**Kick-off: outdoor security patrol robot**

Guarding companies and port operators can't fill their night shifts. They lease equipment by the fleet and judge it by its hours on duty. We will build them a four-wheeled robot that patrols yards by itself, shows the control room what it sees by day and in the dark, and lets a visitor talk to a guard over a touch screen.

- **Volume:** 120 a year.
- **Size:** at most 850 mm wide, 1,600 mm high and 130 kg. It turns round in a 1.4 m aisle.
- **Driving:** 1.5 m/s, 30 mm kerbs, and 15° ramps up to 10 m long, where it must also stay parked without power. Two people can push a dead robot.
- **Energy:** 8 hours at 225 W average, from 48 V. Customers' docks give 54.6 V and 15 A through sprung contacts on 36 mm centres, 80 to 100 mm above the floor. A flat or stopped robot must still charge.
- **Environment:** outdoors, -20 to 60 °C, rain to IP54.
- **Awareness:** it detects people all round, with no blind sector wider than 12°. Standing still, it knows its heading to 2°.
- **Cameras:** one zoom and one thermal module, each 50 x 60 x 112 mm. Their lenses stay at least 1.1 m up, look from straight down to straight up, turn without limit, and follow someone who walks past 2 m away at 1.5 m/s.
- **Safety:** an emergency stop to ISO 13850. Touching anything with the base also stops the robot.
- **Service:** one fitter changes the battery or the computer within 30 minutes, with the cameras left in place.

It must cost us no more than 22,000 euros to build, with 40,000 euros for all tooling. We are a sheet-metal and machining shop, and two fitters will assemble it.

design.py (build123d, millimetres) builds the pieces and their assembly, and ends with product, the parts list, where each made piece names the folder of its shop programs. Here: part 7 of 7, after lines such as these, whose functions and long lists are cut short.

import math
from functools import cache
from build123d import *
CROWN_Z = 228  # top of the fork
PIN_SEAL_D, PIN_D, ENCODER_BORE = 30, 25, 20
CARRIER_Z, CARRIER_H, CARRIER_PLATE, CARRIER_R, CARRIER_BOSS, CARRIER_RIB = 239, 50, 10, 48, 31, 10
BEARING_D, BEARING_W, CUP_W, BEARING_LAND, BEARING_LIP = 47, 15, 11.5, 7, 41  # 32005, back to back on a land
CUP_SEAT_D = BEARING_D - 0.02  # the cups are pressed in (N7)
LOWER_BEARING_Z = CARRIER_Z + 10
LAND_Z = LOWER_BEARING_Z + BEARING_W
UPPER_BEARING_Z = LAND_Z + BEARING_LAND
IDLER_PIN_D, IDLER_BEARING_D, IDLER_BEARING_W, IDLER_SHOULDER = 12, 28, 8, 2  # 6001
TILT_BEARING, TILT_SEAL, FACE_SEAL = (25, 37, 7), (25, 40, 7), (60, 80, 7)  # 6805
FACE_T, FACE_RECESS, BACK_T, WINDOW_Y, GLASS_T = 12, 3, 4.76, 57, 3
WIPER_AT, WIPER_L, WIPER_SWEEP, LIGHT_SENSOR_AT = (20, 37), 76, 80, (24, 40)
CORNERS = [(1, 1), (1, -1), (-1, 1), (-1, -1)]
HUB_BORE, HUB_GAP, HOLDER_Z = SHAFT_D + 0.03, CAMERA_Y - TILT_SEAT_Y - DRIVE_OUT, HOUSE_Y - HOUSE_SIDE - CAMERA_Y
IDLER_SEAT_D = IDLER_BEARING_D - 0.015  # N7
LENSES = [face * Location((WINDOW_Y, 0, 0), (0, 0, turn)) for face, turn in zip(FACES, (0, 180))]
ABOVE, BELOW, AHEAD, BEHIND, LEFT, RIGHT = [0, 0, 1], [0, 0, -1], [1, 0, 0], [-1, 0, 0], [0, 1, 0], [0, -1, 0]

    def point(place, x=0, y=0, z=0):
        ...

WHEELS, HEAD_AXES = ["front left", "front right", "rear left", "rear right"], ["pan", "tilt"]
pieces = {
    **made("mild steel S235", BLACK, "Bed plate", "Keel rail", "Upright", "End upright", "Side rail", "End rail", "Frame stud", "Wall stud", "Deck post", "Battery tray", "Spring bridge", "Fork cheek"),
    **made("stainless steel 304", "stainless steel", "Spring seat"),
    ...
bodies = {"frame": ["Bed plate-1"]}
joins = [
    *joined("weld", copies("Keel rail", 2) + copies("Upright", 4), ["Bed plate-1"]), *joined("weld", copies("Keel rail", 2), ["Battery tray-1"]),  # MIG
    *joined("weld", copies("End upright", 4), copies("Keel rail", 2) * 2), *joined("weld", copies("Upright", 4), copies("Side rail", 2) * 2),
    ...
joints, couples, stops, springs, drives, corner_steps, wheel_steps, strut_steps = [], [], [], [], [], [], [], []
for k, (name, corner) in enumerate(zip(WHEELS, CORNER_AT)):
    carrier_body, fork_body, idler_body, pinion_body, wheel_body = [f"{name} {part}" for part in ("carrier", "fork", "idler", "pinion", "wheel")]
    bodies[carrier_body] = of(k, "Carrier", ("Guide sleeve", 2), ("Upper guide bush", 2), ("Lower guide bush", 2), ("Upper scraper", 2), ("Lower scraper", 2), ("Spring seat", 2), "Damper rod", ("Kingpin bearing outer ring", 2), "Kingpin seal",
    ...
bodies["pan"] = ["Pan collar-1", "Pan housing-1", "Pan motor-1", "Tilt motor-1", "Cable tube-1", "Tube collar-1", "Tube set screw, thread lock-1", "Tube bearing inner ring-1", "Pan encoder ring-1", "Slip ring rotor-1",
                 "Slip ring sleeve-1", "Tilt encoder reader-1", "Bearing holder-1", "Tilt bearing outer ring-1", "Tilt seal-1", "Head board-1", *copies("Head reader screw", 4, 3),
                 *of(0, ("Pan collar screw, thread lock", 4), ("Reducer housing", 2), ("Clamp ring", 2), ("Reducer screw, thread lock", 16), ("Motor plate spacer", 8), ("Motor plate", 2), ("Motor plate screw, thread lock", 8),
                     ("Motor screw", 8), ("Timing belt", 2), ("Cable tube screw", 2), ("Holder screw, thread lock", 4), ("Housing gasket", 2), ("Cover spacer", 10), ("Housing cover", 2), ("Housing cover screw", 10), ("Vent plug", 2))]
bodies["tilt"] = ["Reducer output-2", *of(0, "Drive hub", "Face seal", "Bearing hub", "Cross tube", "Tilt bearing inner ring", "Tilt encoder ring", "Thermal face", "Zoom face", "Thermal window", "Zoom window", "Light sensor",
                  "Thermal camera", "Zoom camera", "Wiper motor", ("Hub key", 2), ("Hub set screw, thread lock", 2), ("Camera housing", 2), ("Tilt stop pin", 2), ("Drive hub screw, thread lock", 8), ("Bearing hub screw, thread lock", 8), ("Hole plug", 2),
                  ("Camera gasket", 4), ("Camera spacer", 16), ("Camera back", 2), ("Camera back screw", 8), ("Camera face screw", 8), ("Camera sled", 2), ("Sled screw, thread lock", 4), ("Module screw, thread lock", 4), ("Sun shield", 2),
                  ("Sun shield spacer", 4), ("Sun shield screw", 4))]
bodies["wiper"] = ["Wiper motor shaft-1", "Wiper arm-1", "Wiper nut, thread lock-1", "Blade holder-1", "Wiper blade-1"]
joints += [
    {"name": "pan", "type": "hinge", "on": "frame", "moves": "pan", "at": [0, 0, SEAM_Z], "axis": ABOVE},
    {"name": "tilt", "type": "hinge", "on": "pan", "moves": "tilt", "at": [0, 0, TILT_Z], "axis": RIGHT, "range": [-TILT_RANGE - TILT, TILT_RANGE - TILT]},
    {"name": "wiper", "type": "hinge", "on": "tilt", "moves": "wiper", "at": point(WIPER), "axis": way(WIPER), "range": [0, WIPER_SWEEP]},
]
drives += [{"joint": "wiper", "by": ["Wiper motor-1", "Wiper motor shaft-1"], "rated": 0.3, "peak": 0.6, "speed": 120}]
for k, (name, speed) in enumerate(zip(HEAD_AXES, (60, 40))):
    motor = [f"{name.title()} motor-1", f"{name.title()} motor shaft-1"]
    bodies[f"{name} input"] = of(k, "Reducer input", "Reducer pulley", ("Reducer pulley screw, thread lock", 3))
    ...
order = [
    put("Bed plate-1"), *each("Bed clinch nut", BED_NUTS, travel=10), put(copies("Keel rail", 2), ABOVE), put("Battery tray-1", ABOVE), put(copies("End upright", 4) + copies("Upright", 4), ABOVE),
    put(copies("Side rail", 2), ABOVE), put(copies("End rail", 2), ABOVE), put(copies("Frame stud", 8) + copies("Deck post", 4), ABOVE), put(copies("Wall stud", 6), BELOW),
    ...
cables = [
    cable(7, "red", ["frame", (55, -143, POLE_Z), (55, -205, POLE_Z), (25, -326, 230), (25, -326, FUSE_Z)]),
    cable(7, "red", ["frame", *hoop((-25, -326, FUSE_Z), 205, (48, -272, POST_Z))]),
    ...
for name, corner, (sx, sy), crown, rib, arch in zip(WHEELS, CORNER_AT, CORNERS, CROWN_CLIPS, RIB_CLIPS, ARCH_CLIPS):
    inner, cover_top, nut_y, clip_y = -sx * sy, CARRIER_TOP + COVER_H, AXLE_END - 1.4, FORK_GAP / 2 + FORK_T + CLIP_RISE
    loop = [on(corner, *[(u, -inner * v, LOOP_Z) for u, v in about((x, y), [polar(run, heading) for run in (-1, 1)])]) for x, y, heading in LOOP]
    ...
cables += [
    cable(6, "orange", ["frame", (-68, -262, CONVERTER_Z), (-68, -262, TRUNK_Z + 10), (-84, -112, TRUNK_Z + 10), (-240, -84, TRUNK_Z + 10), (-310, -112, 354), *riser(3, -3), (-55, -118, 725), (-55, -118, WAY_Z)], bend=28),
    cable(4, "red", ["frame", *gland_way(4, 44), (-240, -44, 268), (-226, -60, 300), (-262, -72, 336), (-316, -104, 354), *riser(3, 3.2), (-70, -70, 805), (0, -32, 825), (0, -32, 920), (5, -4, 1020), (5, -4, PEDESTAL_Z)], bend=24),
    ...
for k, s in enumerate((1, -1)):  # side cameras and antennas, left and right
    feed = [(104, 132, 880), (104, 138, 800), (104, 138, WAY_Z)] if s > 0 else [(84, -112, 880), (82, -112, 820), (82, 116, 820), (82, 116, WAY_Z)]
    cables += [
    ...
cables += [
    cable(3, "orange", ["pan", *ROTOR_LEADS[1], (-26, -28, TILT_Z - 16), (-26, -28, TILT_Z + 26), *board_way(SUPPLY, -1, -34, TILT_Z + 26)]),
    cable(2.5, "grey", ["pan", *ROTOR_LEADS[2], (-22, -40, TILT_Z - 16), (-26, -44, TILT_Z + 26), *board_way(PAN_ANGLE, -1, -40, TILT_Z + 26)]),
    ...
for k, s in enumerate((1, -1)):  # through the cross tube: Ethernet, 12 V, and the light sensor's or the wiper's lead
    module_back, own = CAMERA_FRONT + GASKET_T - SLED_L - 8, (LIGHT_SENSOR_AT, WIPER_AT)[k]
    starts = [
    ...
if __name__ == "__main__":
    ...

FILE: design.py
    product = {
        "name": "outdoor security patrol robot",
        "yearly": 120,
        "pieces": pieces,
        "bodies": bodies,
        "joins": joins,
        "joints": joints,
        "stops": stops,
        "couples": couples,
        "springs": springs,
        "drives": drives,
        "tools": [{"on": "Zoom face-1", "at": point(LENSES[1], z=FACE_T), "payload_kg": 0}],  # it carries nothing but its cameras, which are drawn
        "rolls": {"along": AHEAD, "wheels": [[f"{name} wheel", f"Tyre-{k + 1}"] for k, name in enumerate(WHEELS)]},
        "cables": cables,
        "tolerances": {  # the bearings' seats; a nut, a circlip or a seal holds each ring that isn't pressed
            "Kingpin": {"features": [{"at": [-PIN_D / 2, 0, LOWER_BEARING_Z + BEARING_W / 2 - CROWN_Z], "size": "js6"}]},
            "Carrier": {"features": [{"at": [CUP_SEAT_D / 2, 0, z - CARRIER_Z], "size": "JS7"} for z in (LAND_Z - CUP_W / 2, UPPER_BEARING_Z + CUP_W / 2)]},
            "Idler gear": {"features": [{"at": [IDLER_SEAT_D / 2, 0, IDLER_BEARING_W / 2], "size": "JS7"}]},
            "Bearing hub": {"features": [{"at": [TILT_BEARING[0] / 2, 0, HOLDER_Z], "size": "js6"}]},
            "Bearing holder": {"features": [{"at": [TILT_BEARING[1] / 2, 0, 0], "size": "H7"}]},
        },
        "order": order,
        "show": [
            {"move": {"roll": 600, "pan": 40}, "seconds": 1.5},
            {"move": {"pan": -70, "tilt": 45}, "seconds": 1.8},
            {"move": {"wiper": WIPER_SWEEP, "tilt": -25, **{f"{name} steering": -53.5 * sx * sy for name, (sx, sy) in zip(WHEELS, CORNERS)}}, "seconds": 1.6},  # set to turn on the spot
            {"move": {"wiper": 0, "pan": 0, "tilt": 0, **{f"{name} steering": 0 for name in WHEELS}}, "seconds": 1.2},
            {"move": {"roll": 0}, "seconds": 1},
        ],
        "spec": {
            "size": [910, 752, 1400],
            "grams": 100000,
            "volts": 48, "watts": 225, "run_hours": 8, "use": "outdoor", "celsius": [-20, 60],
        },
    }
